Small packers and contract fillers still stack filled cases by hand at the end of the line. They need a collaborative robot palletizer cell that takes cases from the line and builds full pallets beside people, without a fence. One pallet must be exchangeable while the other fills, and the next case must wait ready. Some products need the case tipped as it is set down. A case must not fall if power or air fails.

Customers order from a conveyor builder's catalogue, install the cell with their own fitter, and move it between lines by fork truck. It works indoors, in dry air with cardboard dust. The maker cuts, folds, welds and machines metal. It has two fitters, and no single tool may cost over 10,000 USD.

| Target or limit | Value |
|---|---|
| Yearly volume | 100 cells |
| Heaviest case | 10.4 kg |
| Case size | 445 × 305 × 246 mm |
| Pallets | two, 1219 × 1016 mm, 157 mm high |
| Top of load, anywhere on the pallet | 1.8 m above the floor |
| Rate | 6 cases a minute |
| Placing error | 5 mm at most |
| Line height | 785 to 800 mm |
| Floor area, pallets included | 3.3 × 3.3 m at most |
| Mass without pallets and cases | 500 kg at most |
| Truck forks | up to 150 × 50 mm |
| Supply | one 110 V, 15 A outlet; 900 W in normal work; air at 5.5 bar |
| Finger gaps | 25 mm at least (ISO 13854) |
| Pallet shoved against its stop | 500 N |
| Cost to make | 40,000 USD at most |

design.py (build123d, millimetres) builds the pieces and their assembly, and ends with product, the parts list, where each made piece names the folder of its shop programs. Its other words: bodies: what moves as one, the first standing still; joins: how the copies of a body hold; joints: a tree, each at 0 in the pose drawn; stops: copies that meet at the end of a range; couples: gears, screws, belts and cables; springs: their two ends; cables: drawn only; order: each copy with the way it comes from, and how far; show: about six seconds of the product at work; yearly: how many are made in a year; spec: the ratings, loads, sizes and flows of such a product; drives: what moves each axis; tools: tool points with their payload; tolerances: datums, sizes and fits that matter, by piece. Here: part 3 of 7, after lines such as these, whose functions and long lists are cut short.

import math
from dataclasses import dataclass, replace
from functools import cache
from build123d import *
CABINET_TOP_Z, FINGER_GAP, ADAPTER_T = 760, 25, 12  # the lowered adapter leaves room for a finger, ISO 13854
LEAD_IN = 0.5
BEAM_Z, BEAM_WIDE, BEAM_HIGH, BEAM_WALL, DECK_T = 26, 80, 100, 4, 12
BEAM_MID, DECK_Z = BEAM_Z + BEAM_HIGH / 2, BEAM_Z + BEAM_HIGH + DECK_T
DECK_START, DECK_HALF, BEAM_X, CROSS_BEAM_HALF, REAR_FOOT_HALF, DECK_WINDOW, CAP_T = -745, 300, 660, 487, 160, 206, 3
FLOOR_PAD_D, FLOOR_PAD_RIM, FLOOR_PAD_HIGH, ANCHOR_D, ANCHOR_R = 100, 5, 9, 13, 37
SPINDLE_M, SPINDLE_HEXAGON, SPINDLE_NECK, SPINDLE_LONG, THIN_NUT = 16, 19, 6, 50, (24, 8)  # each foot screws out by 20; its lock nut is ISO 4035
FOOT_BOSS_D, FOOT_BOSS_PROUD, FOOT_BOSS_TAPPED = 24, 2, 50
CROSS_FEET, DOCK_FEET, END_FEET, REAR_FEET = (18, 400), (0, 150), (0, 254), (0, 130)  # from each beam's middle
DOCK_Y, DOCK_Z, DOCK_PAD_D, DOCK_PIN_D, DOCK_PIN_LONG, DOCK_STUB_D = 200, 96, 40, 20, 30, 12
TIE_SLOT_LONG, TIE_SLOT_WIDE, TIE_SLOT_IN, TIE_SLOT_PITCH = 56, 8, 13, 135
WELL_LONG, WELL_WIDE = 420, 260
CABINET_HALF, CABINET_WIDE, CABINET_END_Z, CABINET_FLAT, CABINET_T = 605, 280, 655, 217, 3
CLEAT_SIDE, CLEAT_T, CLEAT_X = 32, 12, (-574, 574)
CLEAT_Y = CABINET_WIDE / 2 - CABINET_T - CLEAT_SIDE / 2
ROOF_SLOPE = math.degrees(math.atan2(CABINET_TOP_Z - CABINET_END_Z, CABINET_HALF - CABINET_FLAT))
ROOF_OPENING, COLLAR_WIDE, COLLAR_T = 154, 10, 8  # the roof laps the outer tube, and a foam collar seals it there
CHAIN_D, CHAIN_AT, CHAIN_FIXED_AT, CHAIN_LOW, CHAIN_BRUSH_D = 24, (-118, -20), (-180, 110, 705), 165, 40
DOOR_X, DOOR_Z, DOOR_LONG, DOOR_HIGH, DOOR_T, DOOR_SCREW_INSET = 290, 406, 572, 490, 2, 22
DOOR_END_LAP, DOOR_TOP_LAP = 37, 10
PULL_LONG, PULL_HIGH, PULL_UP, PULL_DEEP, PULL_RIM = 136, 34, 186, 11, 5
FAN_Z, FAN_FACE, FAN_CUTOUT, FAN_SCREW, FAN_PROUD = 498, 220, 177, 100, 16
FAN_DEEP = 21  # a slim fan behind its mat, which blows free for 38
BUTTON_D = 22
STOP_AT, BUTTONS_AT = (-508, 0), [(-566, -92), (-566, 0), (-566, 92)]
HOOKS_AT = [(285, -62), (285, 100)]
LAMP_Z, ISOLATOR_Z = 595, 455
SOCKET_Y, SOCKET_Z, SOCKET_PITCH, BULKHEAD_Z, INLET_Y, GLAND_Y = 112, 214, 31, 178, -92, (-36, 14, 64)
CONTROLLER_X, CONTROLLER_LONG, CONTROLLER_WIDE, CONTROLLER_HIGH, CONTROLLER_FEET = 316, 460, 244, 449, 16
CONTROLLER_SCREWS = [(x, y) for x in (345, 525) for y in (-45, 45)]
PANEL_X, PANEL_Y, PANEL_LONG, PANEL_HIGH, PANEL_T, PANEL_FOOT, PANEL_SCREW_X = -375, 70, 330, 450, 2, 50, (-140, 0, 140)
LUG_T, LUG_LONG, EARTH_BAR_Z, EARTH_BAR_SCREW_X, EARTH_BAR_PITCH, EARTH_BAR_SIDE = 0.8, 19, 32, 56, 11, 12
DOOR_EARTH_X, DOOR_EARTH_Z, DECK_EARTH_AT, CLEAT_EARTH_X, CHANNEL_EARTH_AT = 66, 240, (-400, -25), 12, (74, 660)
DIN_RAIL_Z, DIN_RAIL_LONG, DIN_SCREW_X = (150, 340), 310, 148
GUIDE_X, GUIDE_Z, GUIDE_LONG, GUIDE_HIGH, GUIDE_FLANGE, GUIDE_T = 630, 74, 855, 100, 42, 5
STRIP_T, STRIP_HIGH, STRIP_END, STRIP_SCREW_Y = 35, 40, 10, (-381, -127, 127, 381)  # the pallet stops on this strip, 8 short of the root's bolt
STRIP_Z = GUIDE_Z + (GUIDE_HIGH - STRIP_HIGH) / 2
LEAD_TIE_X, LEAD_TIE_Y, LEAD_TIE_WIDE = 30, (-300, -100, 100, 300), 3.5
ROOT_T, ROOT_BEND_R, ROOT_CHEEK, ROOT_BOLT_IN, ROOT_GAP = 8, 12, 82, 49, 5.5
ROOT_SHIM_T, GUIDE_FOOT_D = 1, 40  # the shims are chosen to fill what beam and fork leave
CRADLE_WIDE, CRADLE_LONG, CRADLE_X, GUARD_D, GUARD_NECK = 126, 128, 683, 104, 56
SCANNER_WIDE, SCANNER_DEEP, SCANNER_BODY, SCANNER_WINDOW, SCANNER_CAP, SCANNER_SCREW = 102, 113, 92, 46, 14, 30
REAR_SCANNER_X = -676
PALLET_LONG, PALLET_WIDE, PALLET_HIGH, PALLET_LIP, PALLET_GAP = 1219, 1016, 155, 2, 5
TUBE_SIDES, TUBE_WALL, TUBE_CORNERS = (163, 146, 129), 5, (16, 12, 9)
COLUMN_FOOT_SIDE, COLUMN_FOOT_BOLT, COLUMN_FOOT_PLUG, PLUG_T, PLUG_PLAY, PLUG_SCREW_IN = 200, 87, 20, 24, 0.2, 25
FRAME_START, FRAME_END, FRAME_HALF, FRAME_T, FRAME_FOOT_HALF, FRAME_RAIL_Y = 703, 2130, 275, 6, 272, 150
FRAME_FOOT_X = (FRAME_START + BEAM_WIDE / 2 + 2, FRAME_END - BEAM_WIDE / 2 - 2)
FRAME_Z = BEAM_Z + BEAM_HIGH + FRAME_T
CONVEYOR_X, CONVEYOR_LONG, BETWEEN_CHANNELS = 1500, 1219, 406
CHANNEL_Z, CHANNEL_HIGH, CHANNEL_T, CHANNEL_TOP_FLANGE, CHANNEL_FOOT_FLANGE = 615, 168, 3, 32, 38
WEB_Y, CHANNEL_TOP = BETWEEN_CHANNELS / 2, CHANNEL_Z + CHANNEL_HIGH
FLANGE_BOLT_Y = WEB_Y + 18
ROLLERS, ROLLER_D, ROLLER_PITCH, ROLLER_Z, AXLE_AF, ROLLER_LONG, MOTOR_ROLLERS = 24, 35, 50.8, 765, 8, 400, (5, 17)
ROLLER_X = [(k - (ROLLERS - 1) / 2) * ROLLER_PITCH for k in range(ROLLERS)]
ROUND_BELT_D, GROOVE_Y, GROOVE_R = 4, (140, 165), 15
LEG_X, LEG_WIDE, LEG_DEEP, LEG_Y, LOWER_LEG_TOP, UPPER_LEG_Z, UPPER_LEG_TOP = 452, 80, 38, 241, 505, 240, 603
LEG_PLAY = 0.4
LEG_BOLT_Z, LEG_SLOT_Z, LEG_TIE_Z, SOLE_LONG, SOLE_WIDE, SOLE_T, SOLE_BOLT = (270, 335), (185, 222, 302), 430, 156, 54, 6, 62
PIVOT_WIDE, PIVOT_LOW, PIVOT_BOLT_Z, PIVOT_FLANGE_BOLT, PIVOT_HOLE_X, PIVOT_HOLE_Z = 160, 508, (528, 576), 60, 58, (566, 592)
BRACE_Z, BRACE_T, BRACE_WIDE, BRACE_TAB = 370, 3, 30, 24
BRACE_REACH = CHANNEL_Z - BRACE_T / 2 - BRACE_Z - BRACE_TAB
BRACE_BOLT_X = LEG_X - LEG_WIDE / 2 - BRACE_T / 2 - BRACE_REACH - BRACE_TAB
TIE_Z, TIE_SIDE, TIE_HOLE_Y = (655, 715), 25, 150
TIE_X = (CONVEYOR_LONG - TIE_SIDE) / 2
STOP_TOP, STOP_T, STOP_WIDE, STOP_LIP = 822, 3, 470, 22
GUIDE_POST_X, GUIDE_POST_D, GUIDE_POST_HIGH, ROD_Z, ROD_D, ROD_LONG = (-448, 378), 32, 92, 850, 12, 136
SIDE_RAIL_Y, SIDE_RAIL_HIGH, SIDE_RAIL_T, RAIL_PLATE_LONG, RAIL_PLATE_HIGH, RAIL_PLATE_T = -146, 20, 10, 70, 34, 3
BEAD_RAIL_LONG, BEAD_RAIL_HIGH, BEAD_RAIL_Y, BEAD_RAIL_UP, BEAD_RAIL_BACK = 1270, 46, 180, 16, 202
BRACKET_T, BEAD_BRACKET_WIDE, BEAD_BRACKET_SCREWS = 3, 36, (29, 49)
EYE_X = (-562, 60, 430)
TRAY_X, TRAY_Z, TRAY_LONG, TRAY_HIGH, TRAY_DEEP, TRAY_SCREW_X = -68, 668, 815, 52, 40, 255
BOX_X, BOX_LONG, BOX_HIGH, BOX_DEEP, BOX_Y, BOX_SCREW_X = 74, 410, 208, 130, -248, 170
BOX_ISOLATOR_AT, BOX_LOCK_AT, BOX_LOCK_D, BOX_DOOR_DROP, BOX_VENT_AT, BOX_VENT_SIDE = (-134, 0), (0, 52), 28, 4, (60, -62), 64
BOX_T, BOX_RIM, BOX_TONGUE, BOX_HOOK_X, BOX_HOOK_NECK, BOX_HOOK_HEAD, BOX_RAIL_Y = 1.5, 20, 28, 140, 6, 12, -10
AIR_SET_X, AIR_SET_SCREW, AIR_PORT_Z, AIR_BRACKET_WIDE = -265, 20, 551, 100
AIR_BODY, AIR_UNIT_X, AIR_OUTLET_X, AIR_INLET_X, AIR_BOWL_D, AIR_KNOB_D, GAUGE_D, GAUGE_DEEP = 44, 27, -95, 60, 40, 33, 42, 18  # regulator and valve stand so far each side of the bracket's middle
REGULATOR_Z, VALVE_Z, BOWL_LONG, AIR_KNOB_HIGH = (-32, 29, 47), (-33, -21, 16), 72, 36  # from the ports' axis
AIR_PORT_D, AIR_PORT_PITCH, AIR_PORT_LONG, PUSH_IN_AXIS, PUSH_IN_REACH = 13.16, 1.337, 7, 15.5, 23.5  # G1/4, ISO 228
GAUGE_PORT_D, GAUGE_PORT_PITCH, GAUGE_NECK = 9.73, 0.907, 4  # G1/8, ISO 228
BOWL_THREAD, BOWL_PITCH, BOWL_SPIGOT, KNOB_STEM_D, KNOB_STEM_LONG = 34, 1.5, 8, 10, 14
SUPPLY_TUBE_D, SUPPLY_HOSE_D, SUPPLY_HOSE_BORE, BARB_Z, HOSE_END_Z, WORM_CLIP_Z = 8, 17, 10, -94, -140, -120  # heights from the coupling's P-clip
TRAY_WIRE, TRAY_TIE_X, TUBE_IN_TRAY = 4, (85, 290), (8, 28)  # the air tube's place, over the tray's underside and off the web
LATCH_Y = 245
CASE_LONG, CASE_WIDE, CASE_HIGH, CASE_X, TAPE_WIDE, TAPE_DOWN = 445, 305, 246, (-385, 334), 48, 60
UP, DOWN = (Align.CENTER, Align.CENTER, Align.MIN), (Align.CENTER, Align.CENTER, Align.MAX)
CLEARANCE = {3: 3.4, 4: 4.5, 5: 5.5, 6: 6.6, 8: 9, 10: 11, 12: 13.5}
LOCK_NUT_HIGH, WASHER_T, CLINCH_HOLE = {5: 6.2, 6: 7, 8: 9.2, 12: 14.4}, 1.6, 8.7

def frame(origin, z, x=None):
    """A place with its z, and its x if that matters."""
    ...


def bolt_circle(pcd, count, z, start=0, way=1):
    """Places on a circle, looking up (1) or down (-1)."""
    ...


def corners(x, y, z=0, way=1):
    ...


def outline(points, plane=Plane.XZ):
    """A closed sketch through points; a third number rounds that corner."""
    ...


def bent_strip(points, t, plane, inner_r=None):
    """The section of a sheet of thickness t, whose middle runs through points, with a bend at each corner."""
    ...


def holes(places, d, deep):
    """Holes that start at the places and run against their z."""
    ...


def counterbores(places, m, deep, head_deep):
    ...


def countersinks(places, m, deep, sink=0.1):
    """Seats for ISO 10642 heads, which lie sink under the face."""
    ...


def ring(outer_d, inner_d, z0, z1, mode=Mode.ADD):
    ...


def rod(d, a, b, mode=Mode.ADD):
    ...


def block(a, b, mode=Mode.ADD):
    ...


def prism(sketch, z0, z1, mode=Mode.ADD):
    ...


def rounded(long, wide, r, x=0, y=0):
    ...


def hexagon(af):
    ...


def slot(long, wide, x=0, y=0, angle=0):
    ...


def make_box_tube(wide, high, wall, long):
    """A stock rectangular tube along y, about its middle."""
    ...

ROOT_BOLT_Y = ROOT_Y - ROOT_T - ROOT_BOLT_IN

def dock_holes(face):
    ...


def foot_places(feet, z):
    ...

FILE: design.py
def make_floor_beam(half, feet):
    """A tube across the floor, with a hole in its underside for the boss of each levelling foot."""
    with BuildPart() as beam:
        add(make_box_tube(BEAM_WIDE, BEAM_HIGH, BEAM_WALL, 2 * half))
        holes(foot_places(feet, -BEAM_HIGH / 2), FOOT_BOSS_D + 0.5, BEAM_WALL)
    return beam.part


def make_cross_beam():
    with BuildPart() as beam:
        add(make_floor_beam(CROSS_BEAM_HALF, CROSS_FEET))
        holes([frame((BEAM_WIDE / 2, side * ROOT_BOLT_Y, GUIDE_Z - BEAM_MID), (1, 0, 0)) for side in (-1, 1)], CLEARANCE[12], BEAM_WIDE)
        holes(dock_holes(1), DOCK_PIN_D + 1, BEAM_WALL)
    return beam.part


def make_frame_foot():
    with BuildPart() as foot:
        add(make_floor_beam(FRAME_FOOT_HALF, DOCK_FEET))
        holes(dock_holes(-1), DOCK_STUB_D + 0.2, BEAM_WALL)
    return foot.part


def make_docking_pin():
    """Its taper leads the conveyor home, and the latches draw its collar against the cross beam."""
    pad, r = FRAME_FOOT_X[0] - BEAM_X - BEAM_WIDE, DOCK_PIN_D / 2
    with BuildPart() as pin:
        revolve(outline([(0, -BEAM_WALL), (DOCK_STUB_D / 2 - LEAD_IN, -BEAM_WALL), (DOCK_STUB_D / 2, LEAD_IN - BEAM_WALL), (DOCK_STUB_D / 2, 0), (DOCK_PAD_D / 2, 0), (DOCK_PAD_D / 2, pad), (r, pad),
                         (r, pad + DOCK_PIN_LONG / 3), (r / 2, pad + DOCK_PIN_LONG), (0, pad + DOCK_PIN_LONG)]), Axis.Z)
    return pin.part


def make_beam_cap():
    with BuildPart() as cap:
        prism(rounded(BEAM_WIDE - 6, BEAM_HIGH - 6, 5), 0, CAP_T)
        holes([Pos(0, 10 - BEAM_HIGH / 2 + 4, CAP_T)], 6, CAP_T)  # vent for welding and coating
    return cap.part


def make_foot_boss():
    """Stands against the beam's top wall, and is welded into its bottom wall."""
    with BuildPart() as boss:
        Cylinder(FOOT_BOSS_D / 2, FOOT_BOSS_PROUD + BEAM_HIGH - BEAM_WALL, align=UP)
        holes([frame((0, 0, 0), (0, 0, -1))], SPINDLE_M, FOOT_BOSS_TAPPED)
    return boss.part


def make_levelling_pad():
    """With two holes for floor anchors. The spindle's ball is not drawn"""
    r = FLOOR_PAD_D / 2
    with BuildPart() as pad:
        revolve(outline([(0, 0), (r, 0), (r, FLOOR_PAD_RIM, 2), (r / 2, FLOOR_PAD_RIM), (SPINDLE_M, FLOOR_PAD_HIGH), (0, FLOOR_PAD_HIGH)]), Axis.Z)
        holes(bolt_circle(2 * ANCHOR_R, 2, FLOOR_PAD_HIGH), ANCHOR_D, FLOOR_PAD_HIGH)
    return pad.part


SPINDLE_TOP = FLOOR_PAD_HIGH + SPINDLE_NECK + SPINDLE_LONG


def make_levelling_spindle():
    with BuildPart() as spindle:
        prism(hexagon(SPINDLE_HEXAGON), FLOOR_PAD_HIGH, FLOOR_PAD_HIGH + SPINDLE_NECK)
        rod(SPINDLE_M, (0, 0, FLOOR_PAD_HIGH), (0, 0, SPINDLE_TOP))
        chamfer(spindle.edges().sort_by(Axis.Z)[-1], 1.5)
    return spindle.part


def make_thin_nut():
    with BuildPart() as nut:
        prism(hexagon(THIN_NUT[0]), 0, THIN_NUT[1])
        Hole(SPINDLE_M / 2)
    return nut.part


CATCH_X, LATCH_X = BEAM_X + 14, FRAME_START + 62
CATCH_SCREWS, LATCH_SCREWS = [(0, -19), (0, 19)], [(24, -14), (24, 14)]
PANEL_SCREW_Y = PANEL_Y - PANEL_FOOT + 16


def make_deck():
    """z = 0 is its top."""
    neck, end, wing = BEAM_X - BEAM_WIDE / 2, BEAM_X + BEAM_WIDE / 2, CROSS_BEAM_HALF
    half = [(DECK_START, -DECK_HALF, 10), (neck, -DECK_HALF, 6), (neck, -wing, 6), (end, -wing, 6)]
    with BuildPart() as deck:
        prism(outline(half + [(x, -y, r) for x, y, r in half[::-1]], Plane.XY), -DECK_T, 0)
        prism(rounded(DECK_WINDOW, DECK_WINDOW, 10), -DECK_T, 0, Mode.SUBTRACT)
        prism(Sketch() + [slot(TIE_SLOT_LONG, TIE_SLOT_WIDE + 4, DECK_START + 60 + k * TIE_SLOT_PITCH, TIE_SLOT_IN + 6 - DECK_HALF) for k in range(3)], -DECK_T, 0, Mode.SUBTRACT)  # for cable ties
        holes([Pos(x, side * CLEAT_Y) for x in CLEAT_X for side in (-1, 1)], CLEARANCE[10], DECK_T)
        holes([Pos(PANEL_X + x, PANEL_SCREW_Y) for x in PANEL_SCREW_X], 6, DECK_T)
        holes([Pos(x, y) for x, y in CONTROLLER_SCREWS] + [Pos(REAR_SCANNER_X - 32, side * SCANNER_SCREW) for side in (-1, 1)], CLEARANCE[6], DECK_T)
        holes([Pos(CATCH_X + x, side * LATCH_Y + y) for x, y in CATCH_SCREWS for side in (-1, 1)] + [Pos(*DECK_EARTH_AT)], 5, DECK_T)
    return deck.part


def make_well_floor():
    """Hangs under the fork pockets and carries the column."""
    with BuildPart() as floor:
        prism(rounded(WELL_LONG, WELL_WIDE, 10), -DECK_T, 0)
        holes(corners(COLUMN_FOOT_BOLT, COLUMN_FOOT_BOLT), 10, DECK_T)
    return floor.part


# ---- Cabinet, drawn at its height above the floor


def cabinet_profile(inset):
    """From the deck over the roof and down again, inset from the outside."""
    drop, run = inset / math.cos(math.radians(ROOF_SLOPE)), math.tan(math.radians(ROOF_SLOPE))
    right = [(CABINET_FLAT - (drop - inset) / run, CABINET_TOP_Z - inset), (CABINET_HALF - inset, CABINET_END_Z + inset * run - drop), (CABINET_HALF - inset, DECK_Z)]
    return [(-x, z) for x, z in right[::-1]] + right


def on_roof(x, y):
    lean = math.copysign(ROOF_SLOPE, x)
    return Pos(x, y, CABINET_TOP_Z - (abs(x) - CABINET_FLAT) * math.tan(math.radians(ROOF_SLOPE))) * Rot(0, lean, 0)


def on_end(way, y, z):
    return frame((way * CABINET_HALF, y, z), (way, 0, 0), (0, way, 0))


SENSOR_SOCKETS = [on_end(1, SOCKET_Y, SOCKET_Z + k * SOCKET_PITCH) for k in range(6)]
NETWORK_SOCKET = on_end(1, SOCKET_Y, BULKHEAD_Z)
GLANDS = [on_end(1, y, BULKHEAD_Z) for y in GLAND_Y]
SCANNER_GLAND = on_end(-1, -80, BULKHEAD_Z)
FAN, INLET, LAMP, ISOLATOR = on_end(1, 0, FAN_Z), on_end(1, INLET_Y, BULKHEAD_Z), on_end(-1, 0, LAMP_Z), on_end(-1, 0, ISOLATOR_Z)


def make_cabinet_wrapper():
    """End walls, sloping shoulders and flat top in one strip."""
    with BuildPart() as wrapper:
        extrude(bent_strip(cabinet_profile(CABINET_T / 2), CABINET_T, Plane.XZ), CABINET_WIDE / 2, both=True)
        prism(rounded(ROOF_OPENING, ROOF_OPENING, TUBE_CORNERS[0]), CABINET_TOP_Z - CABINET_T, CABINET_TOP_Z, Mode.SUBTRACT)
        holes([Pos(*CHAIN_AT, CABINET_TOP_Z)], CHAIN_BRUSH_D, CABINET_T)
        holes([on_roof(*at) for at in (STOP_AT, *BUTTONS_AT)] + [LAMP, ISOLATOR], BUTTON_D + 0.5, CABINET_T)
        holes([on_roof(*at) for at in HOOKS_AT], CLEARANCE[6], CABINET_T)
        holes([SCANNER_GLAND], 12.5, CABINET_T)
        holes([*SENSOR_SOCKETS, NETWORK_SOCKET], 16.5, CABINET_T)
        holes(GLANDS, 20.5, CABINET_T)
        holes([INLET], 25.5, CABINET_T)
        extrude(FAN * rounded(FAN_CUTOUT, FAN_CUTOUT, 3), -CABINET_T, mode=Mode.SUBTRACT)
        holes([FAN * p for p in corners(FAN_SCREW, FAN_SCREW)], CLEARANCE[5], CABINET_T)
        for k in range(8):  # air outlet
            extrude(on_end(-1, 0, 345 + 10 * k) * slot(150, 5), -CABINET_T, mode=Mode.SUBTRACT)
    return wrapper.part


def make_chain_brush():
    """Its bristles close the roof round the energy chain. z = 0 is the roof; the rim lies under it, to keep the finger gap."""
    with BuildPart() as brush:
        ring(CHAIN_BRUSH_D, CHAIN_D + 0.5, -CABINET_T, 0)
        ring(CHAIN_BRUSH_D + 8, CHAIN_D + 10, -CABINET_T - 1.5, -CABINET_T)
    return brush.part


def make_column_collar():
    side, corner = TUBE_SIDES[0] - 1, TUBE_CORNERS[0] - 0.5
    with BuildPart() as collar:
        prism(rounded(side + 2 * COLLAR_WIDE, side + 2 * COLLAR_WIDE, corner + COLLAR_WIDE), -COLLAR_T, 0)
        prism(rounded(side, side, corner), -COLLAR_T, 0, Mode.SUBTRACT)
    return collar.part


def door_screws(z=0):
    return corners(DOOR_LONG / 2 - DOOR_SCREW_INSET, DOOR_HIGH / 2 - DOOR_SCREW_INSET, z)


def make_cabinet_side():
    """Lies flat: y is the height above the floor, and z = 0 the outer face."""
    profile = cabinet_profile(CABINET_T)
    with BuildPart() as side:
        prism(outline([profile[0], *[(*p, CABINET_T) for p in profile[1:-1]], profile[-1]], Plane.XY), -CABINET_T, 0)
        for x in (-DOOR_X, DOOR_X):
            prism(rounded(DOOR_LONG - 2 * DOOR_END_LAP, DOOR_HIGH - 2 * DOOR_TOP_LAP, 20, x, DOOR_Z), -CABINET_T, 0, Mode.SUBTRACT)
            holes([Pos(x, DOOR_Z) * p for p in door_screws()], CLINCH_HOLE, CABINET_T)
    return side.part


def make_cleat():
    with BuildPart() as cleat:
        prism(rounded(CLEAT_SIDE + 8, CLEAT_SIDE, 2), 0, CLEAT_T)
        Hole(4)
        holes([Pos(CLEAT_EARTH_X, 0, CLEAT_T)], 5, CLEAT_T)
    return cleat.part


def make_door():
    with BuildPart() as door:
        prism(rounded(DOOR_LONG, DOOR_HIGH, 14), 0, DOOR_T)
        prism(rounded(PULL_LONG - 2 * PULL_RIM + 0.4, PULL_HIGH - 2 * PULL_RIM + 0.4, 1, 0, PULL_UP), 0, DOOR_T, Mode.SUBTRACT)
        holes(door_screws(DOOR_T), 7.5, DOOR_T)
    return door.part


def make_door_pull():
    long, high = PULL_LONG - 2 * PULL_RIM, PULL_HIGH - 2 * PULL_RIM
    with BuildPart() as pull:
        prism(rounded(PULL_LONG, PULL_HIGH, 3), 0, 2)
        prism(rounded(long, high, 1), -PULL_DEEP, 0)
        extrude(outline([(-high / 2 - 0.7, -DOOR_T), (high / 2 + 0.7, -DOOR_T), (high / 2, -DOOR_T - 4), (-high / 2, -DOOR_T - 4)], Plane.YZ), 30, both=True)  # snap barbs
        prism(rounded(long - 3, high - 3, 1), 1.5 - PULL_DEEP, 2, Mode.SUBTRACT)
    return pull.part


def make_filter_fan():
    with BuildPart() as fan:
        prism(rounded(FAN_FACE, FAN_FACE, 6), 0, FAN_PROUD)
        prism(rounded(FAN_CUTOUT - 1, FAN_CUTOUT - 1, 4), -8, 0)
        prism(rounded(120, 120, 8), -FAN_DEEP, -8)
        rod(114, (0, 0, -FAN_DEEP), (0, 0, FAN_PROUD - 7), Mode.SUBTRACT)
        for k in range(-6, 7):  # louvres, in two columns
            for side in (-1, 1):
                block((side * 2, 13.5 * k - 4, FAN_PROUD - 8), (side * 88, 13.5 * k + 4, FAN_PROUD), Mode.SUBTRACT)
        counterbores(corners(FAN_SCREW, FAN_SCREW, FAN_PROUD), 5, FAN_PROUD, FAN_PROUD - 6)
    return fan.part


def make_panel_unit(neck_d, behind, *steps):
    """A switch, lamp or socket for one panel hole; steps are the diameters and heights of what stands in front."""
    with BuildPart() as unit:
        Cylinder(neck_d / 2, behind, align=DOWN)
        for d, high in steps:
            Cylinder(d / 2, high, align=UP)
        fillet(unit.edges().sort_by(Axis.Z)[-1], 1.5)
    return unit.part


def make_stop_button():
    with BuildPart() as button:
        revolve(outline([(0, -44), (BUTTON_D / 2, -44), (BUTTON_D / 2, 0), (14, 0), (14, 20), (20, 26), (20, 38, 6), (0, 41)]), Axis.Z)
    return button.part


def make_isolator():
    with BuildPart() as switch:
        Cylinder(BUTTON_D / 2, 44, align=DOWN)
        Cylinder(31, 16, align=UP)
        prism(slot(62, 15, angle=90), 16, 34)
    return switch.part


def make_panel_nut(d):
    with BuildPart() as nut:
        prism(hexagon(d + 5), -5, 0)
        Hole(d / 2)
    return nut.part


def make_hook_pin():
    """The pendant hangs on two of these."""
    with BuildPart() as pin:
        revolve(outline([(0, -12), (3, -12), (3, 0), (5, 0), (5, 16), (10, 16), (10, 21, 1), (0, 21)]), Axis.Z)
    return pin.part


def make_controller():
    with BuildPart() as box:
        prism(rounded(CONTROLLER_LONG, CONTROLLER_WIDE, 8), CONTROLLER_FEET, CONTROLLER_FEET + CONTROLLER_HIGH)
        feet = [(x - CONTROLLER_X, y) for x, y in CONTROLLER_SCREWS]
        with Locations(*feet, *[(-180, y) for _, y in feet[:2]]):
            Cylinder(14, CONTROLLER_FEET, align=UP)
        holes([frame((x, y, 0), (0, 0, -1)) for x, y in feet], 6, 14)
        block((-CONTROLLER_LONG / 2 + 18, -CONTROLLER_WIDE / 2, CONTROLLER_FEET + 18), (CONTROLLER_LONG / 2 - 18, 2 - CONTROLLER_WIDE / 2, CONTROLLER_HIGH - 2), Mode.SUBTRACT)  # door
    return box.part


def make_electrical_panel():
    """y = 0 is the face that carries the rails."""
    with BuildPart() as panel:
        extrude(bent_strip([(-PANEL_FOOT, PANEL_T / 2), (PANEL_T / 2, PANEL_T / 2), (PANEL_T / 2, PANEL_HIGH), (PANEL_T / 2 + 25, PANEL_HIGH)], PANEL_T, Plane.YZ), PANEL_LONG / 2, both=True)
        holes([Pos(x, PANEL_SCREW_Y - PANEL_Y, PANEL_T) for x in PANEL_SCREW_X], CLEARANCE[6], PANEL_T)
        holes([frame((side * DIN_SCREW_X, 0, z), (0, -1, 0)) for side in (-1, 1) for z in DIN_RAIL_Z], CLEARANCE[5], PANEL_T)
        holes([frame((side * EARTH_BAR_SCREW_X, 0, EARTH_BAR_Z), (0, -1, 0)) for side in (-1, 1)], CLEARANCE[5], PANEL_T)
    return panel.part


def make_earth_lug():
    with BuildPart() as lug:
        ring(9.5, 5.3, 0, LUG_T)
        block((3, -2, 0), (LUG_LONG, 2, LUG_T))
        rod(5, (LUG_LONG - 9, 0, 2.5), (LUG_LONG, 0, 2.5))
    return lug.part


def make_earth_bar():
    """Bolted to the bare panel, which it earths too."""
    with BuildPart() as bar:
        Box(2 * EARTH_BAR_SCREW_X + EARTH_BAR_SIDE, EARTH_BAR_SIDE, EARTH_BAR_SIDE / 2, align=UP)
        Box(8 * EARTH_BAR_PITCH, EARTH_BAR_SIDE, EARTH_BAR_SIDE, align=UP)
        holes([Pos(side * EARTH_BAR_SCREW_X, 0, EARTH_BAR_SIDE) for side in (-1, 1)], CLEARANCE[5], EARTH_BAR_SIDE)
    return bar.part


def make_din_rail():
    """EN 60715 top hat, 35 x 7.5."""
    with BuildPart() as rail:
        half = [(12.5, 1), (12.5, 7.5), (17.5, 7.5), (17.5, 6.5), (13.5, 6.5), (13.5, 0)]
        extrude(outline(half + [(-y, z) for y, z in half[::-1]], Plane.YZ), DIN_RAIL_LONG / 2, both=True)
        holes([Pos(side * DIN_SCREW_X, 0, 1) for side in (-1, 1)], CLEARANCE[5], 1)
    return rail.part


def make_rail_device(wide, high, deep):
    with BuildPart() as device:
        block((-wide / 2, -high / 2, 3), (wide / 2, high / 2, 0.72 * deep))
        block((-wide / 2, -0.28 * high, 3), (wide / 2, 0.28 * high, deep))
        extrude(outline([(-17.5, 3), (17.5, 3), (16.9, 6.5), (17.5, 6.5), (17.5, 7.5), (-17.5, 7.5), (-17.5, 6.5), (-16.9, 6.5)], Plane.YZ), wide, both=True, mode=Mode.SUBTRACT)  # foot for EN 60715
    return device.part


# ---- Pallet guides and scanners


def strip_screws(x):
    return [frame((x, y, STRIP_Z - GUIDE_Z - 4), (1, 0, 0)) for y in STRIP_SCREW_Y]

def make_guide_channel():
    half, mid = (GUIDE_HIGH - GUIDE_T) / 2, GUIDE_T / 2
    with BuildPart() as channel:
        extrude(bent_strip([(GUIDE_FLANGE, -half), (mid, -half), (mid, half), (GUIDE_FLANGE, half)], GUIDE_T, Plane.XZ), GUIDE_LONG / 2, both=True)
        holes(strip_screws(GUIDE_T), CLEARANCE[8], GUIDE_T)
        holes([Pos(LEAD_TIE_X, y, GUIDE_HIGH / 2) for y in LEAD_TIE_Y], 5, GUIDE_T)
    return channel.part


def make_stop_strip():
    """x = 0 lies on the guide's web."""
    with BuildPart() as strip:
        block((-STRIP_T, STRIP_END - GUIDE_LONG / 2, GUIDE_HIGH / 2 - STRIP_HIGH), (0, GUIDE_LONG / 2 - STRIP_END, GUIDE_HIGH / 2))
        holes(strip_screws(0), 8, 26)
    return strip.part


def make_cable_tie(wide, high, x, z):
    """Drawn shut round what fills wide and high, with its middle at x and z."""
    with BuildPart() as tie:
        for more, mode in ((1, Mode.ADD), (0, Mode.SUBTRACT)):
            extrude(Plane.XZ * rounded(wide + 2 * more, high + 2 * more, 0.02 + more, x, z), LEAD_TIE_WIDE / 2, both=True, mode=mode)
    return tie.part


def make_lead_tie():
    """Through the guide's top flange, round its edge and the scanner's lead. z = 0 is the flange's top."""
    wide, high = GUIDE_FLANGE - LEAD_TIE_X - 0.5, GUIDE_T + 4.5
    return make_cable_tie(wide, high, GUIDE_FLANGE - wide / 2, -high / 2)


def make_tray_tie():
    """Round the tray's bottom wire and the air tube. x runs from the web, and z from the tray's underside."""
    wide, high = TUBE_IN_TRAY[1] + SUPPLY_TUBE_D / 2 - TRAY_DEEP / 2, TUBE_IN_TRAY[0] + SUPPLY_TUBE_D / 2
    return make_cable_tie(wide, high, (TRAY_DEEP + wide) / 2, high / 2)


def add_fork(wide, long, t, tip, inner_r=None):
    """A U in plan, open toward y, whose cheeks are trimmed to the outline tip."""
    half = (wide - t) / 2
    extrude(bent_strip([(-half, long), (-half, t / 2), (half, t / 2), (half, long)], t, Plane.XY, inner_r), GUIDE_HIGH / 2, both=True)
    extrude(outline([(-1, -GUIDE_HIGH / 2), *tip, (-1, GUIDE_HIGH / 2)], Plane.YZ), wide, both=True, mode=Mode.INTERSECT)


def make_guide_root():
    wide, half = BEAM_WIDE + 2 * (ROOT_T + ROOT_SHIM_T), GUIDE_HIGH / 2
    with BuildPart() as root:
        add_fork(wide, ROOT_CHEEK + 10, ROOT_T, [(38, -half, 10), (ROOT_CHEEK + 8, 0, 22), (38, half, 10)], ROOT_BEND_R)
        holes([frame((wide / 2, ROOT_T + ROOT_BOLT_IN, 0), (1, 0, 0))], CLEARANCE[12], wide)
    return root.part


def make_scanner_cradle():
    half = GUIDE_HIGH / 2
    with BuildPart() as cradle:
        add_fork(CRADLE_WIDE, CRADLE_LONG + 1, GUIDE_T, [(CRADLE_LONG, -half, 12), (CRADLE_LONG, half, 30)])
        holes([frame((0, 0, -10), (0, -1, 0))], 16, GUIDE_T)  # scanner cable
    return cradle.part


def make_grommet():
    with BuildPart() as grommet:
        ring(16, 9, 0, GUIDE_T)
        for z in (-2, GUIDE_T):
            ring(18, 9, z, z + 2)
    return grommet.part


SCANNER_IN_CRADLE = GUIDE_T + 6 + SCANNER_DEEP / 2


def make_cradle_floor():
    with BuildPart() as floor:
        prism(rounded(CRADLE_WIDE - 2 * GUIDE_T, CRADLE_LONG - 20, GUIDE_T, 0, GUIDE_T + CRADLE_LONG / 2 - 10), 0, GUIDE_T)
        holes([Pos(side * SCANNER_SCREW, SCANNER_IN_CRADLE + 32, GUIDE_T) for side in (-1, 1)], CLEARANCE[6], GUIDE_T)
    return floor.part


GUARD_HIGH = GUIDE_T + SCANNER_BODY + SCANNER_WINDOW + SCANNER_CAP + 2 - GUIDE_HIGH


def make_scanner_guard():
    """Stands on the cradle's back, and roofs the scanner."""
    with BuildPart() as guard:
        extrude(bent_strip([(GUIDE_T / 2, 0), (GUIDE_T / 2, GUARD_HIGH + GUIDE_T / 2), (SCANNER_IN_CRADLE + 20, GUARD_HIGH + GUIDE_T / 2)], GUIDE_T, Plane.YZ), GUARD_NECK / 2, both=True)
        rod(GUARD_D, (0, SCANNER_IN_CRADLE + 6, GUARD_HIGH), (0, SCANNER_IN_CRADLE + 6, GUARD_HIGH + GUIDE_T))
    return guard.part


def make_scanner_body():
    """It looks along y."""
    x, y = SCANNER_WIDE / 2, SCANNER_DEEP / 2
    with BuildPart() as body:
        prism(outline([(-x, -y, 6), (x, -y, 6), (x, y - 30, 16), (26, y, 10), (-26, y, 10), (-x, y - 30, 16)], Plane.XY), 0, SCANNER_BODY - 14)
        block((-20, y - 2, 22), (20, y, 70), Mode.SUBTRACT)  # display
        holes([frame((side * SCANNER_SCREW, 32, 0), (0, 0, -1)) for side in (-1, 1)], 6, 12)
    return body.part


def make_scanner_window():
    top = SCANNER_BODY + SCANNER_WINDOW
    with BuildPart() as window:
        revolve(outline([(0, SCANNER_BODY - 14), (49, SCANNER_BODY - 14), (47, SCANNER_BODY + 6), (34, SCANNER_BODY + 18), (44, top), (0, top)]), Axis.Z)
    return window.part


def make_scanner_cap():
    low = SCANNER_BODY + SCANNER_WINDOW
    with BuildPart() as cap:
        revolve(outline([(0, low), (45, low), (46, low + SCANNER_CAP, 3), (0, low + SCANNER_CAP)]), Axis.Z)
    return cap.part


def make_pallet():
    with BuildPart() as pallet:
        prism(rounded(PALLET_LONG, PALLET_WIDE, 30), 0, PALLET_HIGH - 4)
        for side in (-1, 1):
            extrude(Plane.XZ * rounded(370, 88, 12, side * 262, 70), PALLET_WIDE, both=True, mode=Mode.SUBTRACT)
            extrude(Plane.YZ * rounded(290, 80, 12, side * 215, 72), PALLET_LONG, both=True, mode=Mode.SUBTRACT)
            for way in (-1, 1):  # lips that keep the load on
                prism(rounded(370, 10, 3, way * 262, side * (PALLET_WIDE / 2 - 5)), PALLET_HIGH - 4, PALLET_HIGH + PALLET_LIP)
                prism(rounded(10, 290, 3, side * (PALLET_LONG / 2 - 5), way * 215), PALLET_HIGH - 4, PALLET_HIGH + PALLET_LIP)
    return pallet.part


def make_case():
    with BuildPart() as case:
        Box(CASE_LONG, CASE_WIDE, CASE_HIGH, align=UP)
        fillet(case.edges(), 3)
        extrude(outline([(-CASE_LONG / 2 - 0.2, CASE_HIGH - TAPE_DOWN), (CASE_LONG / 2 + 0.2, CASE_HIGH - TAPE_DOWN), (CASE_LONG / 2 + 0.2, CASE_HIGH + 0.2, 3.2), (-CASE_LONG / 2 - 0.2, CASE_HIGH + 0.2, 3.2)]), TAPE_WIDE / 2, both=True)  # tape over the flaps
    return case.part


# ---- Conveyor. Pieces of the near side, with x from the conveyor's middle and z above the floor


def make_frame_deck():
    with BuildPart() as deck:
        prism(rounded(FRAME_END - FRAME_START, 2 * FRAME_HALF, 10, (FRAME_START + FRAME_END) / 2 - CONVEYOR_X), -FRAME_T, 0)
        holes([Pos(end * LEG_X, 0) * p for end in (-1, 1) for p in corners(SOLE_BOLT, FLANGE_BOLT_Y)], CLEARANCE[8], FRAME_T)
        holes([Pos(LATCH_X - CONVEYOR_X + x, side * LATCH_Y + y) for x, y in LATCH_SCREWS for side in (-1, 1)], 5, FRAME_T)
        prism(Sketch() + [slot(TIE_SLOT_LONG, TIE_SLOT_WIDE, x, TIE_SLOT_IN - FRAME_HALF) for x in range(-620, 480, TIE_SLOT_PITCH)], -FRAME_T, 0, Mode.SUBTRACT)  # for cable ties
    return deck.part


def on_web(x, z):
    return frame((x, -WEB_Y - CHANNEL_T, z), (0, -1, 0), (1, 0, 0))


FOOT_FLANGE_HOLES = [end * x for end in (-1, 1) for x in (LEG_X - PIVOT_FLANGE_BOLT, LEG_X + PIVOT_FLANGE_BOLT, BRACE_BOLT_X)] + [x + side * d for x, d in ((BOX_X, BOX_SCREW_X), (AIR_SET_X, AIR_SET_SCREW)) for side in (-1, 1)]
TRAY_SCREW_Z, WEB_SLOT_X = TRAY_Z + TRAY_HIGH - 12, (-455, -300, 0, 150, 300, 455)


def make_side_channel():
    web, half = -WEB_Y - CHANNEL_T / 2, CHANNEL_T / 2
    with BuildPart() as channel:
        extrude(bent_strip([(-WEB_Y - CHANNEL_FOOT_FLANGE, CHANNEL_Z + half), (web, CHANNEL_Z + half), (web, CHANNEL_TOP - half), (-WEB_Y - CHANNEL_TOP_FLANGE, CHANNEL_TOP - half)], CHANNEL_T, Plane.YZ), CONVEYOR_LONG / 2, both=True)
        extrude(Sketch() + [on_web(x, ROLLER_Z) * hexagon(AXLE_AF + 0.3) for x in ROLLER_X], -CHANNEL_T, mode=Mode.SUBTRACT)
        holes([on_web(end * TIE_X, z) for end in (-1, 1) for z in TIE_Z], CLEARANCE[8], CHANNEL_T)
        holes([on_web(TRAY_X + side * TRAY_SCREW_X, TRAY_SCREW_Z) for side in (-1, 1)], CLEARANCE[6], CHANNEL_T)
        holes([on_web(x, 742) for x in ROLLER_X[1::3]] + [on_web(x, 682) for x in ROLLER_X[2::4]], 7, CHANNEL_T)
        extrude(Sketch() + [on_web(x, 645) * slot(36, 12) for x in WEB_SLOT_X] + [on_web(-90, 682) * slot(110, 36)], -CHANNEL_T, mode=Mode.SUBTRACT)
        holes([on_web(x + side * 27, 645) for x in WEB_SLOT_X for side in (-1, 1)] + [on_web(end * x, z) for end in (-1, 1) for x, z in ((520, 735), (520, 640), (420, 700), (440, 700))], 7, CHANNEL_T)
        holes([on_web(end * 535, 690) for end in (-1, 1)], 11, CHANNEL_T)
        holes([Pos(x, -FLANGE_BOLT_Y, CHANNEL_TOP) for x in GUIDE_POST_X + EYE_X], CLEARANCE[8], CHANNEL_T)
        holes([Pos(x, -FLANGE_BOLT_Y, CHANNEL_Z + CHANNEL_T) for x in FOOT_FLANGE_HOLES], CLEARANCE[8], CHANNEL_T)
    return channel.part


def make_tie_bar():
    with BuildPart() as bar:
        Box(TIE_SIDE, BETWEEN_CHANNELS, TIE_SIDE)
        holes([frame((0, side * WEB_Y, 0), (0, side, 0)) for side in (-1, 1)], 8, 22)
        holes([frame((-TIE_SIDE / 2, side * TIE_HOLE_Y, 0), (-1, 0, 0)) for side in (-1, 1)], 8, TIE_SIDE)
    return bar.part


def make_end_stop():
    """x = 0 is the face that the cases run against."""
    with BuildPart() as stop:
        extrude(bent_strip([(-STOP_T / 2, CHANNEL_Z + 3), (-STOP_T / 2, STOP_TOP), (-STOP_LIP, STOP_TOP)], STOP_T, Plane.XZ), STOP_WIDE / 2, both=True)
        holes([frame((0, side * TIE_HOLE_Y, z), (1, 0, 0)) for side in (-1, 1) for z in TIE_Z], CLEARANCE[8], STOP_T)
    return stop.part


def on_leg(z, y=LEG_Y):
    return frame((0, -y, z), (0, -1, 0), (1, 0, 0))


def add_leg(wide, y, low, high):
    """An upright channel whose back lies at -y, with the brace's hole through both flanges."""
    half, back = (wide - CHANNEL_T) / 2, CHANNEL_T / 2 - y
    prism(bent_strip([(-half, LEG_DEEP - LEG_Y), (-half, back), (half, back), (half, LEG_DEEP - LEG_Y)], CHANNEL_T, Plane.XY), low, high)
    holes([frame((wide / 2, -FLANGE_BOLT_Y, BRACE_Z), (1, 0, 0))], CLEARANCE[8], wide)


def make_lower_leg():
    with BuildPart() as leg:
        add_leg(LEG_WIDE, LEG_Y, FRAME_Z + SOLE_T, LOWER_LEG_TOP)
        holes([on_leg(z) for z in LEG_BOLT_Z], CLEARANCE[8], CHANNEL_T)
        extrude(Sketch() + [on_leg(z) * slot(22, 10, angle=90) for z in LEG_SLOT_Z], -CHANNEL_T, mode=Mode.SUBTRACT)
    return leg.part


def make_upper_leg():
    with BuildPart() as leg:
        add_leg(LEG_WIDE - 2 * (CHANNEL_T + LEG_PLAY), LEG_Y - CHANNEL_T, UPPER_LEG_Z, UPPER_LEG_TOP)
        holes([on_leg(z, LEG_Y - CHANNEL_T) for z in LEG_BOLT_Z + PIVOT_BOLT_Z], CLEARANCE[8], CHANNEL_T)
    return leg.part


def make_leg_sole():
    with BuildPart() as sole:
        prism(rounded(SOLE_LONG, SOLE_WIDE, 10), 0, SOLE_T)
        holes([Pos(side * SOLE_BOLT, 0, SOLE_T) for side in (-1, 1)], CLEARANCE[10], SOLE_T)
    return sole.part


def make_pivot_plate():
    mid, top, half = CHANNEL_T / 2 - LEG_Y, CHANNEL_Z - CHANNEL_T / 2, PIVOT_WIDE / 2
    swing = PIVOT_BOLT_Z[1] - PIVOT_BOLT_Z[0]
    with BuildPart() as plate:
        extrude(bent_strip([(mid, PIVOT_LOW), (mid, top), (-WEB_Y, top)], CHANNEL_T, Plane.YZ), half, both=True)
        extrude(outline([(-half, CHANNEL_Z), (-half, PIVOT_LOW + 52), (-LEG_WIDE / 2, PIVOT_LOW), (LEG_WIDE / 2, PIVOT_LOW), (half, PIVOT_LOW + 52), (half, CHANNEL_Z)]), LEG_Y, both=True, mode=Mode.INTERSECT)
        holes([on_leg(PIVOT_BOLT_Z[0])], CLEARANCE[8], CHANNEL_T)
        holes([on_leg(z) * Pos(side * PIVOT_HOLE_X, 0) for side in (-1, 1) for z in PIVOT_HOLE_Z], 7, CHANNEL_T)
        with BuildSketch(Plane(on_leg(PIVOT_BOLT_Z[0]))):
            SlotArc(Edge.make_circle(swing, start_angle=52, end_angle=128), CLEARANCE[8])
        extrude(amount=-CHANNEL_T, mode=Mode.SUBTRACT)
        holes([Pos(side * PIVOT_FLANGE_BOLT, -FLANGE_BOLT_Y, CHANNEL_Z) for side in (-1, 1)], CLEARANCE[8], CHANNEL_T)
    return plate.part


def make_knee_brace():
    """The origin is its lower bolt hole, on the leg's face."""
    mid, top = BRACE_T / 2, BRACE_TAB + BRACE_REACH
    with BuildPart() as brace:
        extrude(bent_strip([(mid, -15), (mid, BRACE_TAB), (mid + BRACE_REACH, top), (mid + top + 15, top)], BRACE_T, Plane.XZ), BRACE_WIDE / 2, both=True)
        holes([frame((BRACE_T, 0, 0), (1, 0, 0)), Pos(mid + top, 0, top + mid)], CLEARANCE[8], BRACE_T)
    return brace.part


def make_roller():
    """Along z, with two grooves for round belts."""
    with BuildPart() as roller:
        ring(ROLLER_D, AXLE_AF + 1.4, -ROLLER_LONG / 2, ROLLER_LONG / 2)
        for z in GROOVE_Y:
            ring_r = GROOVE_R - ROUND_BELT_D / 2
            revolve(outline([(ring_r, z - 2.2, 2), (ring_r, z + 2.2, 2), (ROLLER_D, z + 2.2), (ROLLER_D, z - 2.2)]), Axis.Z, mode=Mode.SUBTRACT)
    return roller.part


def make_roller_axle():
    with BuildPart() as axle:
        prism(hexagon(AXLE_AF), -WEB_Y - 9, WEB_Y + 9)
        for side in (-1, 1):
            rod(14, (0, 0, side * (ROLLER_LONG / 2 + 0.2)), (0, 0, side * (WEB_Y - 0.2)))
    return axle.part


def make_round_belt():
    with BuildPart() as belt:
        with BuildSketch(Plane.YZ):
            with Locations((GROOVE_R, 0)):
                Circle(ROUND_BELT_D / 2)
        sweep(path=slot(ROLLER_PITCH + 2 * GROOVE_R, 2 * GROOVE_R).wire())
    return belt.part


def make_guide_post():
    rod_z = ROD_Z - CHANNEL_TOP
    with BuildPart() as post:
        Cylinder(GUIDE_POST_D / 2, GUIDE_POST_HIGH, align=UP)
        chamfer(post.edges().sort_by(Axis.Z)[-1], 2)
        rod(ROD_D + 0.2, (0, -GUIDE_POST_D, rod_z), (0, GUIDE_POST_D, rod_z), Mode.SUBTRACT)
        holes([Pos(0, 0, GUIDE_POST_HIGH)], 8, GUIDE_POST_HIGH - rod_z)
        holes([frame((0, 0, 0), (0, 0, -1))], 8, 22)
    return post.part


def make_guide_rod():
    with BuildPart() as part:
        Cylinder(ROD_D / 2, ROD_LONG, align=DOWN)
        holes([Pos(), frame((0, 0, -ROD_LONG), (0, 0, -1))], 6, 16)
    return part.part


def make_side_rail():
    with BuildPart() as rail:
        Box(CONVEYOR_LONG, SIDE_RAIL_HIGH, SIDE_RAIL_T, align=DOWN)
        countersinks([Pos(x, 0, 0) for x in GUIDE_POST_X], 6, SIDE_RAIL_T)
    return rail.part


def make_rail_plate():
    with BuildPart() as plate:
        prism(rounded(RAIL_PLATE_LONG, RAIL_PLATE_HIGH, 3), 0, RAIL_PLATE_T)
        Hole(CLEARANCE[6] / 2)
    return plate.part


KNOB_STUD = CHANNEL_TOP + GUIDE_POST_HIGH - ROD_Z - ROD_D / 2 + 3


def make_star_knob():
    with BuildPart() as knob:
        Cylinder(4, KNOB_STUD, align=DOWN)
        Cylinder(10, 10, align=UP)
        with Locations((0, 0, 10)):
            Cylinder(25, 13, align=UP)
            with PolarLocations(29, 6):
                Cylinder(9, 13, align=UP, mode=Mode.SUBTRACT)
    return knob.part


def make_ball_knob():
    with BuildPart() as knob:
        Cylinder(3, 10, align=DOWN)
        revolve(outline([(0, 0), (10, 0), (27, 18, 12), (27, 42, 14), (0, 46)]), Axis.Z)
    return knob.part


def bead_rail_screws(x, y):
    return [frame((x, y, z), (0, 1, 0)) for z in BEAD_BRACKET_SCREWS]


def make_bead_rail():
    """A stock guide of loose beads in a channel. z = 0 is the side channel's top."""
    low, start = BEAD_RAIL_UP, -CONVEYOR_LONG / 2 + 2
    with BuildPart() as rail:
        block((start, BEAD_RAIL_Y + 4, low), (start + BEAD_RAIL_LONG, BEAD_RAIL_BACK, low + BEAD_RAIL_HIGH))
        block((start + 4, BEAD_RAIL_Y + 4, low + 5), (start + BEAD_RAIL_LONG - 50, BEAD_RAIL_BACK - 8, low + BEAD_RAIL_HIGH - 5), Mode.SUBTRACT)
        with Locations(*[(start + 16 + 24 * k, BEAD_RAIL_Y + 9, low + 5) for k in range(50)]):
            Cylinder(9, BEAD_RAIL_HIGH - 10, align=UP)
        holes([p for x in GUIDE_POST_X for p in bead_rail_screws(-x, BEAD_RAIL_BACK)], 5, 7.5)
    return rail.part


def make_bead_bracket():
    mid = BRACKET_T / 2
    with BuildPart() as bracket:
        extrude(bent_strip([(BEAD_RAIL_BACK + mid, BEAD_RAIL_UP + BEAD_RAIL_HIGH - 3), (BEAD_RAIL_BACK + mid, mid), (WEB_Y + CHANNEL_TOP_FLANGE, mid)], BRACKET_T, Plane.YZ), BEAD_BRACKET_WIDE / 2, both=True)
        holes(bead_rail_screws(0, BEAD_RAIL_BACK + BRACKET_T), CLEARANCE[5], BRACKET_T)
        holes([Pos(0, FLANGE_BOLT_Y, BRACKET_T)], CLEARANCE[8], BRACKET_T)
    return bracket.part


def make_photo_eye():
    with BuildPart() as eye:
        prism(rounded(44, 34, 3), 0, 50)
        prism(rounded(30, 30, 5, -6, -28), 2, 54)
        rod(13, (-6, -30, -34), (-6, -30, 2))
        holes([frame((0, 0, 0), (0, 0, -1))], 8, 16)
    return eye.part


def make_wire_tray():
    """z = 0 lies on the channel's web, y runs up."""
    wire, half = TRAY_WIRE, TRAY_LONG / 2
    with BuildPart() as tray:
        for y, z in ((TRAY_HIGH - wire, 0), (TRAY_HIGH - wire, TRAY_DEEP - wire), (TRAY_HIGH / 2 - wire, TRAY_DEEP - wire), (0, TRAY_DEEP / 2)):
            block((-half, y, z), (half, y + wire, z + wire))
        for k in range(9):
            x = (TRAY_LONG - wire) * (k / 8 - 0.5)
            block((x - wire / 2, 0, 0), (x + wire / 2, TRAY_HIGH, TRAY_DEEP))
            block((x - wire / 2, wire, wire), (x + wire / 2, TRAY_HIGH, TRAY_DEEP - wire), Mode.SUBTRACT)
        for side in (-1, 1):
            block((side * TRAY_SCREW_X - 12, TRAY_HIGH - 22, 0), (side * TRAY_SCREW_X + 12, TRAY_HIGH, wire))
        holes([Pos(side * TRAY_SCREW_X, TRAY_SCREW_Z - TRAY_Z, wire) for side in (-1, 1)], CLEARANCE[6], wire)
    return tray.part


# The control box: z = 0 is the door's seat, and y runs up from the middle

BOX_INLETS = [frame((-BOX_LONG / 2, y, -40), (-1, 0, 0)) for y in (-40, 30, 66)]  # mains, motor rollers, zone control
BOX_OUTLET, BOX_EARTH_GLAND = frame((BOX_LONG / 2, 0, -60), (1, 0, 0)), frame((-100, 62, -BOX_DEEP), (0, 0, -1))
BOX_VENT, BOX_RAIL = frame((BOX_LONG / 2, *BOX_VENT_AT), (1, 0, 0), (0, 0, -1)), Pos(0, BOX_RAIL_Y, BOX_T - BOX_DEEP)


def make_box_body():
    """Top, back and bottom in one strip."""
    y, z = (BOX_HIGH - BOX_T) / 2, BOX_T / 2 - BOX_DEEP
    with BuildPart() as body:
        extrude(bent_strip([(y, -BOX_T), (y, z), (-y, z), (-y, -BOX_T)], BOX_T, Plane.YZ), BOX_LONG / 2 - BOX_T, both=True)
        holes([frame((side * BOX_SCREW_X, BOX_HIGH / 2, BOX_Y + FLANGE_BOLT_Y), (0, 1, 0)) for side in (-1, 1)], CLEARANCE[8], BOX_T)
        holes([BOX_RAIL * Pos(side * DIN_SCREW_X, 0) for side in (-1, 1)], CLEARANCE[5], BOX_T)
        holes([BOX_EARTH_GLAND], 12.5, BOX_T)
    return body.part


def make_box_end(side):
    y, back = BOX_HIGH / 2, 2 * BOX_T
    with BuildPart() as end:
        extrude(outline([(-y, -BOX_T), (-y, -BOX_DEEP, back), (y, -BOX_DEEP, back), (y, -BOX_T)], Plane.YZ.offset(side * BOX_LONG / 2)), BOX_T, (-side, 0, 0))
        holes(BOX_INLETS[1:] if side < 0 else [BOX_OUTLET], 12.5, BOX_T)
        if side < 0:
            holes(BOX_INLETS[:1], 20.5, BOX_T)
        if side > 0:
            extrude(BOX_VENT * rounded(BOX_VENT_SIDE - 9.6, BOX_VENT_SIDE - 9.6, 1), -BOX_T, mode=Mode.SUBTRACT)
    return end.part


def make_box_front():
    """A frame, with a tongue for the lock's nut."""
    x, y, half, tip = BOX_LONG / 2 - BOX_RIM, BOX_HIGH / 2 - BOX_RIM, BOX_TONGUE / 2, BOX_LOCK_AT[1] - BOX_TONGUE / 2
    with BuildPart() as front:
        prism(rounded(BOX_LONG, BOX_HIGH, 1), -BOX_T, 0)
        prism(outline([(-x, -y, 6), (x, -y, 6), (x, y, 6), (half, y, 6), (half, tip, 10), (-half, tip, 10), (-half, y, 6), (-x, y, 6)], Plane.XY), -BOX_T, 0, Mode.SUBTRACT)
        holes([Pos(*BOX_LOCK_AT)], CLINCH_HOLE, BOX_T)
    return front.part


def make_box_door():
    with BuildPart() as door:
        prism(rounded(BOX_LONG, BOX_HIGH - BOX_DOOR_DROP, 3, 0, -BOX_DOOR_DROP / 2), 0, DOOR_T)
        holes([Pos(*BOX_ISOLATOR_AT, DOOR_T)], BUTTON_D + 0.5, DOOR_T)
        holes([Pos(*BOX_LOCK_AT, DOOR_T)], 7.5, DOOR_T)
    return door.part


def make_door_hook():
    """A headed stud; two of them hook the door behind the frame's lower rim."""
    neck, head, under = BOX_HOOK_NECK / 2, BOX_HOOK_HEAD / 2, BOX_T + 0.3
    with BuildPart() as hook:
        revolve(outline([(0, 0), (neck, 0), (neck, under), (head, under + 1), (head, under + 3), (0, under + 3)]), Axis.Z)
    return hook.part


def make_box_lock():
    with BuildPart() as lock:
        revolve(outline([(0, -12), (2.4, -12), (3, -11.4), (3, 0), (BOX_LOCK_D / 2, 0), (BOX_LOCK_D / 2, 2), (BOX_LOCK_D / 2 - 3, 5), (8, 5), (8, 7), (0, 7)]), Axis.Z)
        block((-1, -8, 4), (1, 8, 7), Mode.SUBTRACT)
    return lock.part


def make_box_vent():
    neck = BOX_VENT_SIDE - 10
    with BuildPart() as vent:
        prism(rounded(BOX_VENT_SIDE, BOX_VENT_SIDE, 4), 0, 8)
        prism(rounded(neck, neck, 1), -8, 0)
        extrude(outline([(-neck / 2 - 0.7, -BOX_T), (neck / 2 + 0.7, -BOX_T), (neck / 2, -BOX_T - 4), (-neck / 2, -BOX_T - 4)], Plane.YZ), 10, both=True)  # snap barbs
        prism(rounded(neck - 3, neck - 3, 1), -8, 6, Mode.SUBTRACT)
        prism(Sketch() + [slot(neck - 6, 3.5, 0, 7 * k) for k in range(-3, 4)], 6, 8, Mode.SUBTRACT)
    return vent.part


# The air set: the origin lies on the ports' axis, before the bracket's middle

AIR_PORTS = [frame((AIR_OUTLET_X, 0, 0), (-1, 0, 0), (0, 0, -1)), frame((AIR_INLET_X, 0, 0), (1, 0, 0), (0, 0, 1))]
AIR_SET_Y, GAUGE = -WEB_Y - CHANNEL_FOOT_FLANGE - AIR_BODY / 2, frame((-AIR_UNIT_X, -AIR_BODY / 2 - GAUGE_NECK, 0), (0, -1, 0), (1, 0, 0))
GAUGE_PORT, EXHAUST_PORT, BOWL_SEAT = GAUGE * Pos(0, 0, -GAUGE_NECK), frame((AIR_UNIT_X, 0, VALVE_Z[0]), (0, 0, -1)), Pos(-AIR_UNIT_X, 0, REGULATOR_Z[0])


def air_set_screws(behind=0):
    return [frame((side * AIR_UNIT_X, AIR_BODY / 2 + behind, 0), (0, 1, 0)) for side in (-1, 1)]


def make_air_bracket():
    web, top, bolt_y = (AIR_BODY + BRACKET_T) / 2, CHANNEL_Z - AIR_PORT_Z, -FLANGE_BOLT_Y - AIR_SET_Y
    with BuildPart() as bracket:
        extrude(bent_strip([(web, -16), (web, top - BRACKET_T / 2), (bolt_y + 14, top - BRACKET_T / 2)], BRACKET_T, Plane.YZ), AIR_BRACKET_WIDE / 2, both=True)
        holes(air_set_screws(BRACKET_T), CLEARANCE[5], BRACKET_T)
        holes([Pos(side * AIR_SET_SCREW, bolt_y, top) for side in (-1, 1)], CLEARANCE[8], BRACKET_T)
    return bracket.part


def make_air_set():
    """From the inlet: lock-out valve, filter regulator and outlet block, with a clamp between each two. Their passages are not drawn"""
    (low, shoulder, neck), (port, under, top), joint = REGULATOR_Z, VALVE_Z, -AIR_UNIT_X - AIR_BODY / 2 - 4
    with BuildPart() as unit:
        prism(rounded(AIR_BODY, AIR_BODY, 7, -AIR_UNIT_X), low, shoulder)
        with Locations((-AIR_UNIT_X, 0, shoulder)):
            Cone(AIR_BODY / 2 - 1, AIR_KNOB_D / 2 + 1, neck - shoulder, align=UP)
        rod(BOWL_THREAD, (-AIR_UNIT_X, 0, low - BOWL_SPIGOT), (-AIR_UNIT_X, 0, low))
        prism(rounded(AIR_BODY - 4, AIR_BODY, 6, AIR_UNIT_X), under, top)
        rod(24, (AIR_UNIT_X, 0, port), (AIR_UNIT_X, 0, under))
        rod(22, (AIR_UNIT_X, 0, 0), (AIR_INLET_X, 0, 0))
        prism(rounded(joint - AIR_OUTLET_X, 34, 4, (joint + AIR_OUTLET_X) / 2), -17, 17)
        for x, thick in ((joint, 8), (1, 12)):
            extrude(Plane.YZ.offset(x) * rounded(28, 28, 6), thick / 2, both=True)
            extrude(Plane.YZ.offset(x) * rounded(AIR_BODY - 4, AIR_BODY, 8), 2.5, both=True)
        for x, z in ((-AIR_UNIT_X, neck), (AIR_UNIT_X, top)):
            rod(KNOB_STEM_D, (x, 0, z), (x, 0, z + KNOB_STEM_LONG))
        holes([*AIR_PORTS, EXHAUST_PORT], AIR_PORT_D, AIR_PORT_LONG + 4)
        holes([GAUGE_PORT], GAUGE_PORT_D, AIR_PORT_LONG + 4)
        holes(air_set_screws(), 5, 10)
    return unit.part


def make_regulator_knob():
    with BuildPart() as knob:
        Cylinder(AIR_KNOB_D / 2, AIR_KNOB_HIGH, align=UP)
        chamfer(knob.edges().sort_by(Axis.Z)[-1], 2)
        with Locations((0, 0, 8)):
            with PolarLocations(AIR_KNOB_D / 2, 12, 15):
                Box(2.4, 3, AIR_KNOB_HIGH, align=UP, mode=Mode.SUBTRACT)
        holes(facing_down((0, 0, 0)), KNOB_STEM_D, KNOB_STEM_LONG + 1)
    return knob.part


def make_filter_bowl():
    """With its drain cock. z = 0 is its rim."""
    r, low = AIR_BOWL_D / 2, -BOWL_LONG
    with BuildPart() as bowl:
        revolve(outline([(r - 3, 0), (r, 0), (r, low, 10), (6, low), (6, low - 18), (3.5, low - 18), (3.5, low - 33), (0, low - 33), (0, low + 3), (r - 3, low + 3, 7)]), Axis.Z)
    return bowl.part


def make_gauge_case():
    with BuildPart() as case:
        Cylinder(GAUGE_D / 2, GAUGE_DEEP, align=UP)
        prism(hexagon(14), -GAUGE_NECK, 0)
        rod(GAUGE_PORT_D, (0, 0, -GAUGE_NECK - AIR_PORT_LONG), (0, 0, -GAUGE_NECK))
        holes([Pos(0, 0, GAUGE_DEEP)], GAUGE_D - 5, 3)
    return case.part


def make_gauge_dial():
    """Eleven ticks over 270 degrees, and the pointer."""
    r = GAUGE_D / 2 - 2.5
    with BuildPart() as dial:
        Cylinder(r, 2, align=UP)
        with Locations((0, 0, 2)):
            with PolarLocations(r - 3.5, 11, -45, 270, endpoint=True):
                Box(4, 0.8, 0.8, mode=Mode.SUBTRACT)
        prism(outline([(-1.5, -6), (1.5, -6), (0.4, r - 6.5), (-0.4, r - 6.5)], Plane.XY), 2, 2.8)
    return dial.part


def make_valve_knob():
    """A padlock goes through its tab when the air is off."""
    with BuildPart() as knob:
        prism(rounded(46, 38, 12), 0, 24)
        prism(slot(46, 14), 24, AIR_KNOB_HIGH)
        prism(rounded(16, 14, 6, 0, -22), 0, 4)
        holes([Pos(0, -24, 4)], 6, 4)
        holes(facing_down((0, 0, 0)), KNOB_STEM_D, KNOB_STEM_LONG + 1)
    return knob.part


def make_silencer():
    """G1/4 below z = 0."""
    with BuildPart() as silencer:
        Cylinder(AIR_PORT_D / 2, AIR_PORT_LONG, align=DOWN)
        prism(hexagon(17), 0, 8)
        revolve(outline([(0, 8), (5.5, 8), (4.5, 28), (0, 28)]), Axis.Z)
    return silencer.part


def make_push_in_elbow(tube_d):
    """G1/4 below z = 0; the tube leaves along x."""
    with BuildPart() as elbow:
        Cylinder(AIR_PORT_D / 2, AIR_PORT_LONG, align=DOWN)
        prism(hexagon(16), 0, 5.5)
        Cylinder(8, PUSH_IN_AXIS + 8, align=UP)
        rod(15, (0, 0, PUSH_IN_AXIS), (PUSH_IN_REACH - 3, 0, PUSH_IN_AXIS))
        rod(tube_d + 4, (0, 0, PUSH_IN_AXIS), (PUSH_IN_REACH, 0, PUSH_IN_AXIS))
        holes([frame((PUSH_IN_REACH, 0, PUSH_IN_AXIS), (1, 0, 0))], tube_d, 14)
    return elbow.part


def make_latch_catch():
    with BuildPart() as catch:
        prism(rounded(26, 52, 4), 0, 4)
        block((-4, -6, 4), (6, 6, 30))
        holes([Pos(x, y, 4) for x, y in CATCH_SCREWS], CLEARANCE[5], 4)
    return catch.part


def make_toggle_latch():
    """Its loop reaches back round the catch on the base."""
    hook, low = CATCH_X - LATCH_X - 4, DECK_Z - FRAME_Z + 14
    with BuildPart() as latch:
        prism(rounded(64, 42, 4), 0, 4)
        block((-30, -8, 4), (-6, 8, low + 6))
        extrude(outline([(-24, low + 2), (40, low + 4), (84, low - 4), (86, low + 2), (42, low + 12), (-24, low + 12)]), 8, both=True)
        prism(rounded(-12 - hook + 5, 26, 4, (hook - 5 - 12) / 2), low, low + 5)
        prism(rounded(-30 - hook, 16, 1, (hook - 30) / 2), low, low + 5, Mode.SUBTRACT)
        holes([Pos(x, y, 4) for x, y in LATCH_SCREWS], CLEARANCE[5], 4)
    return latch.part
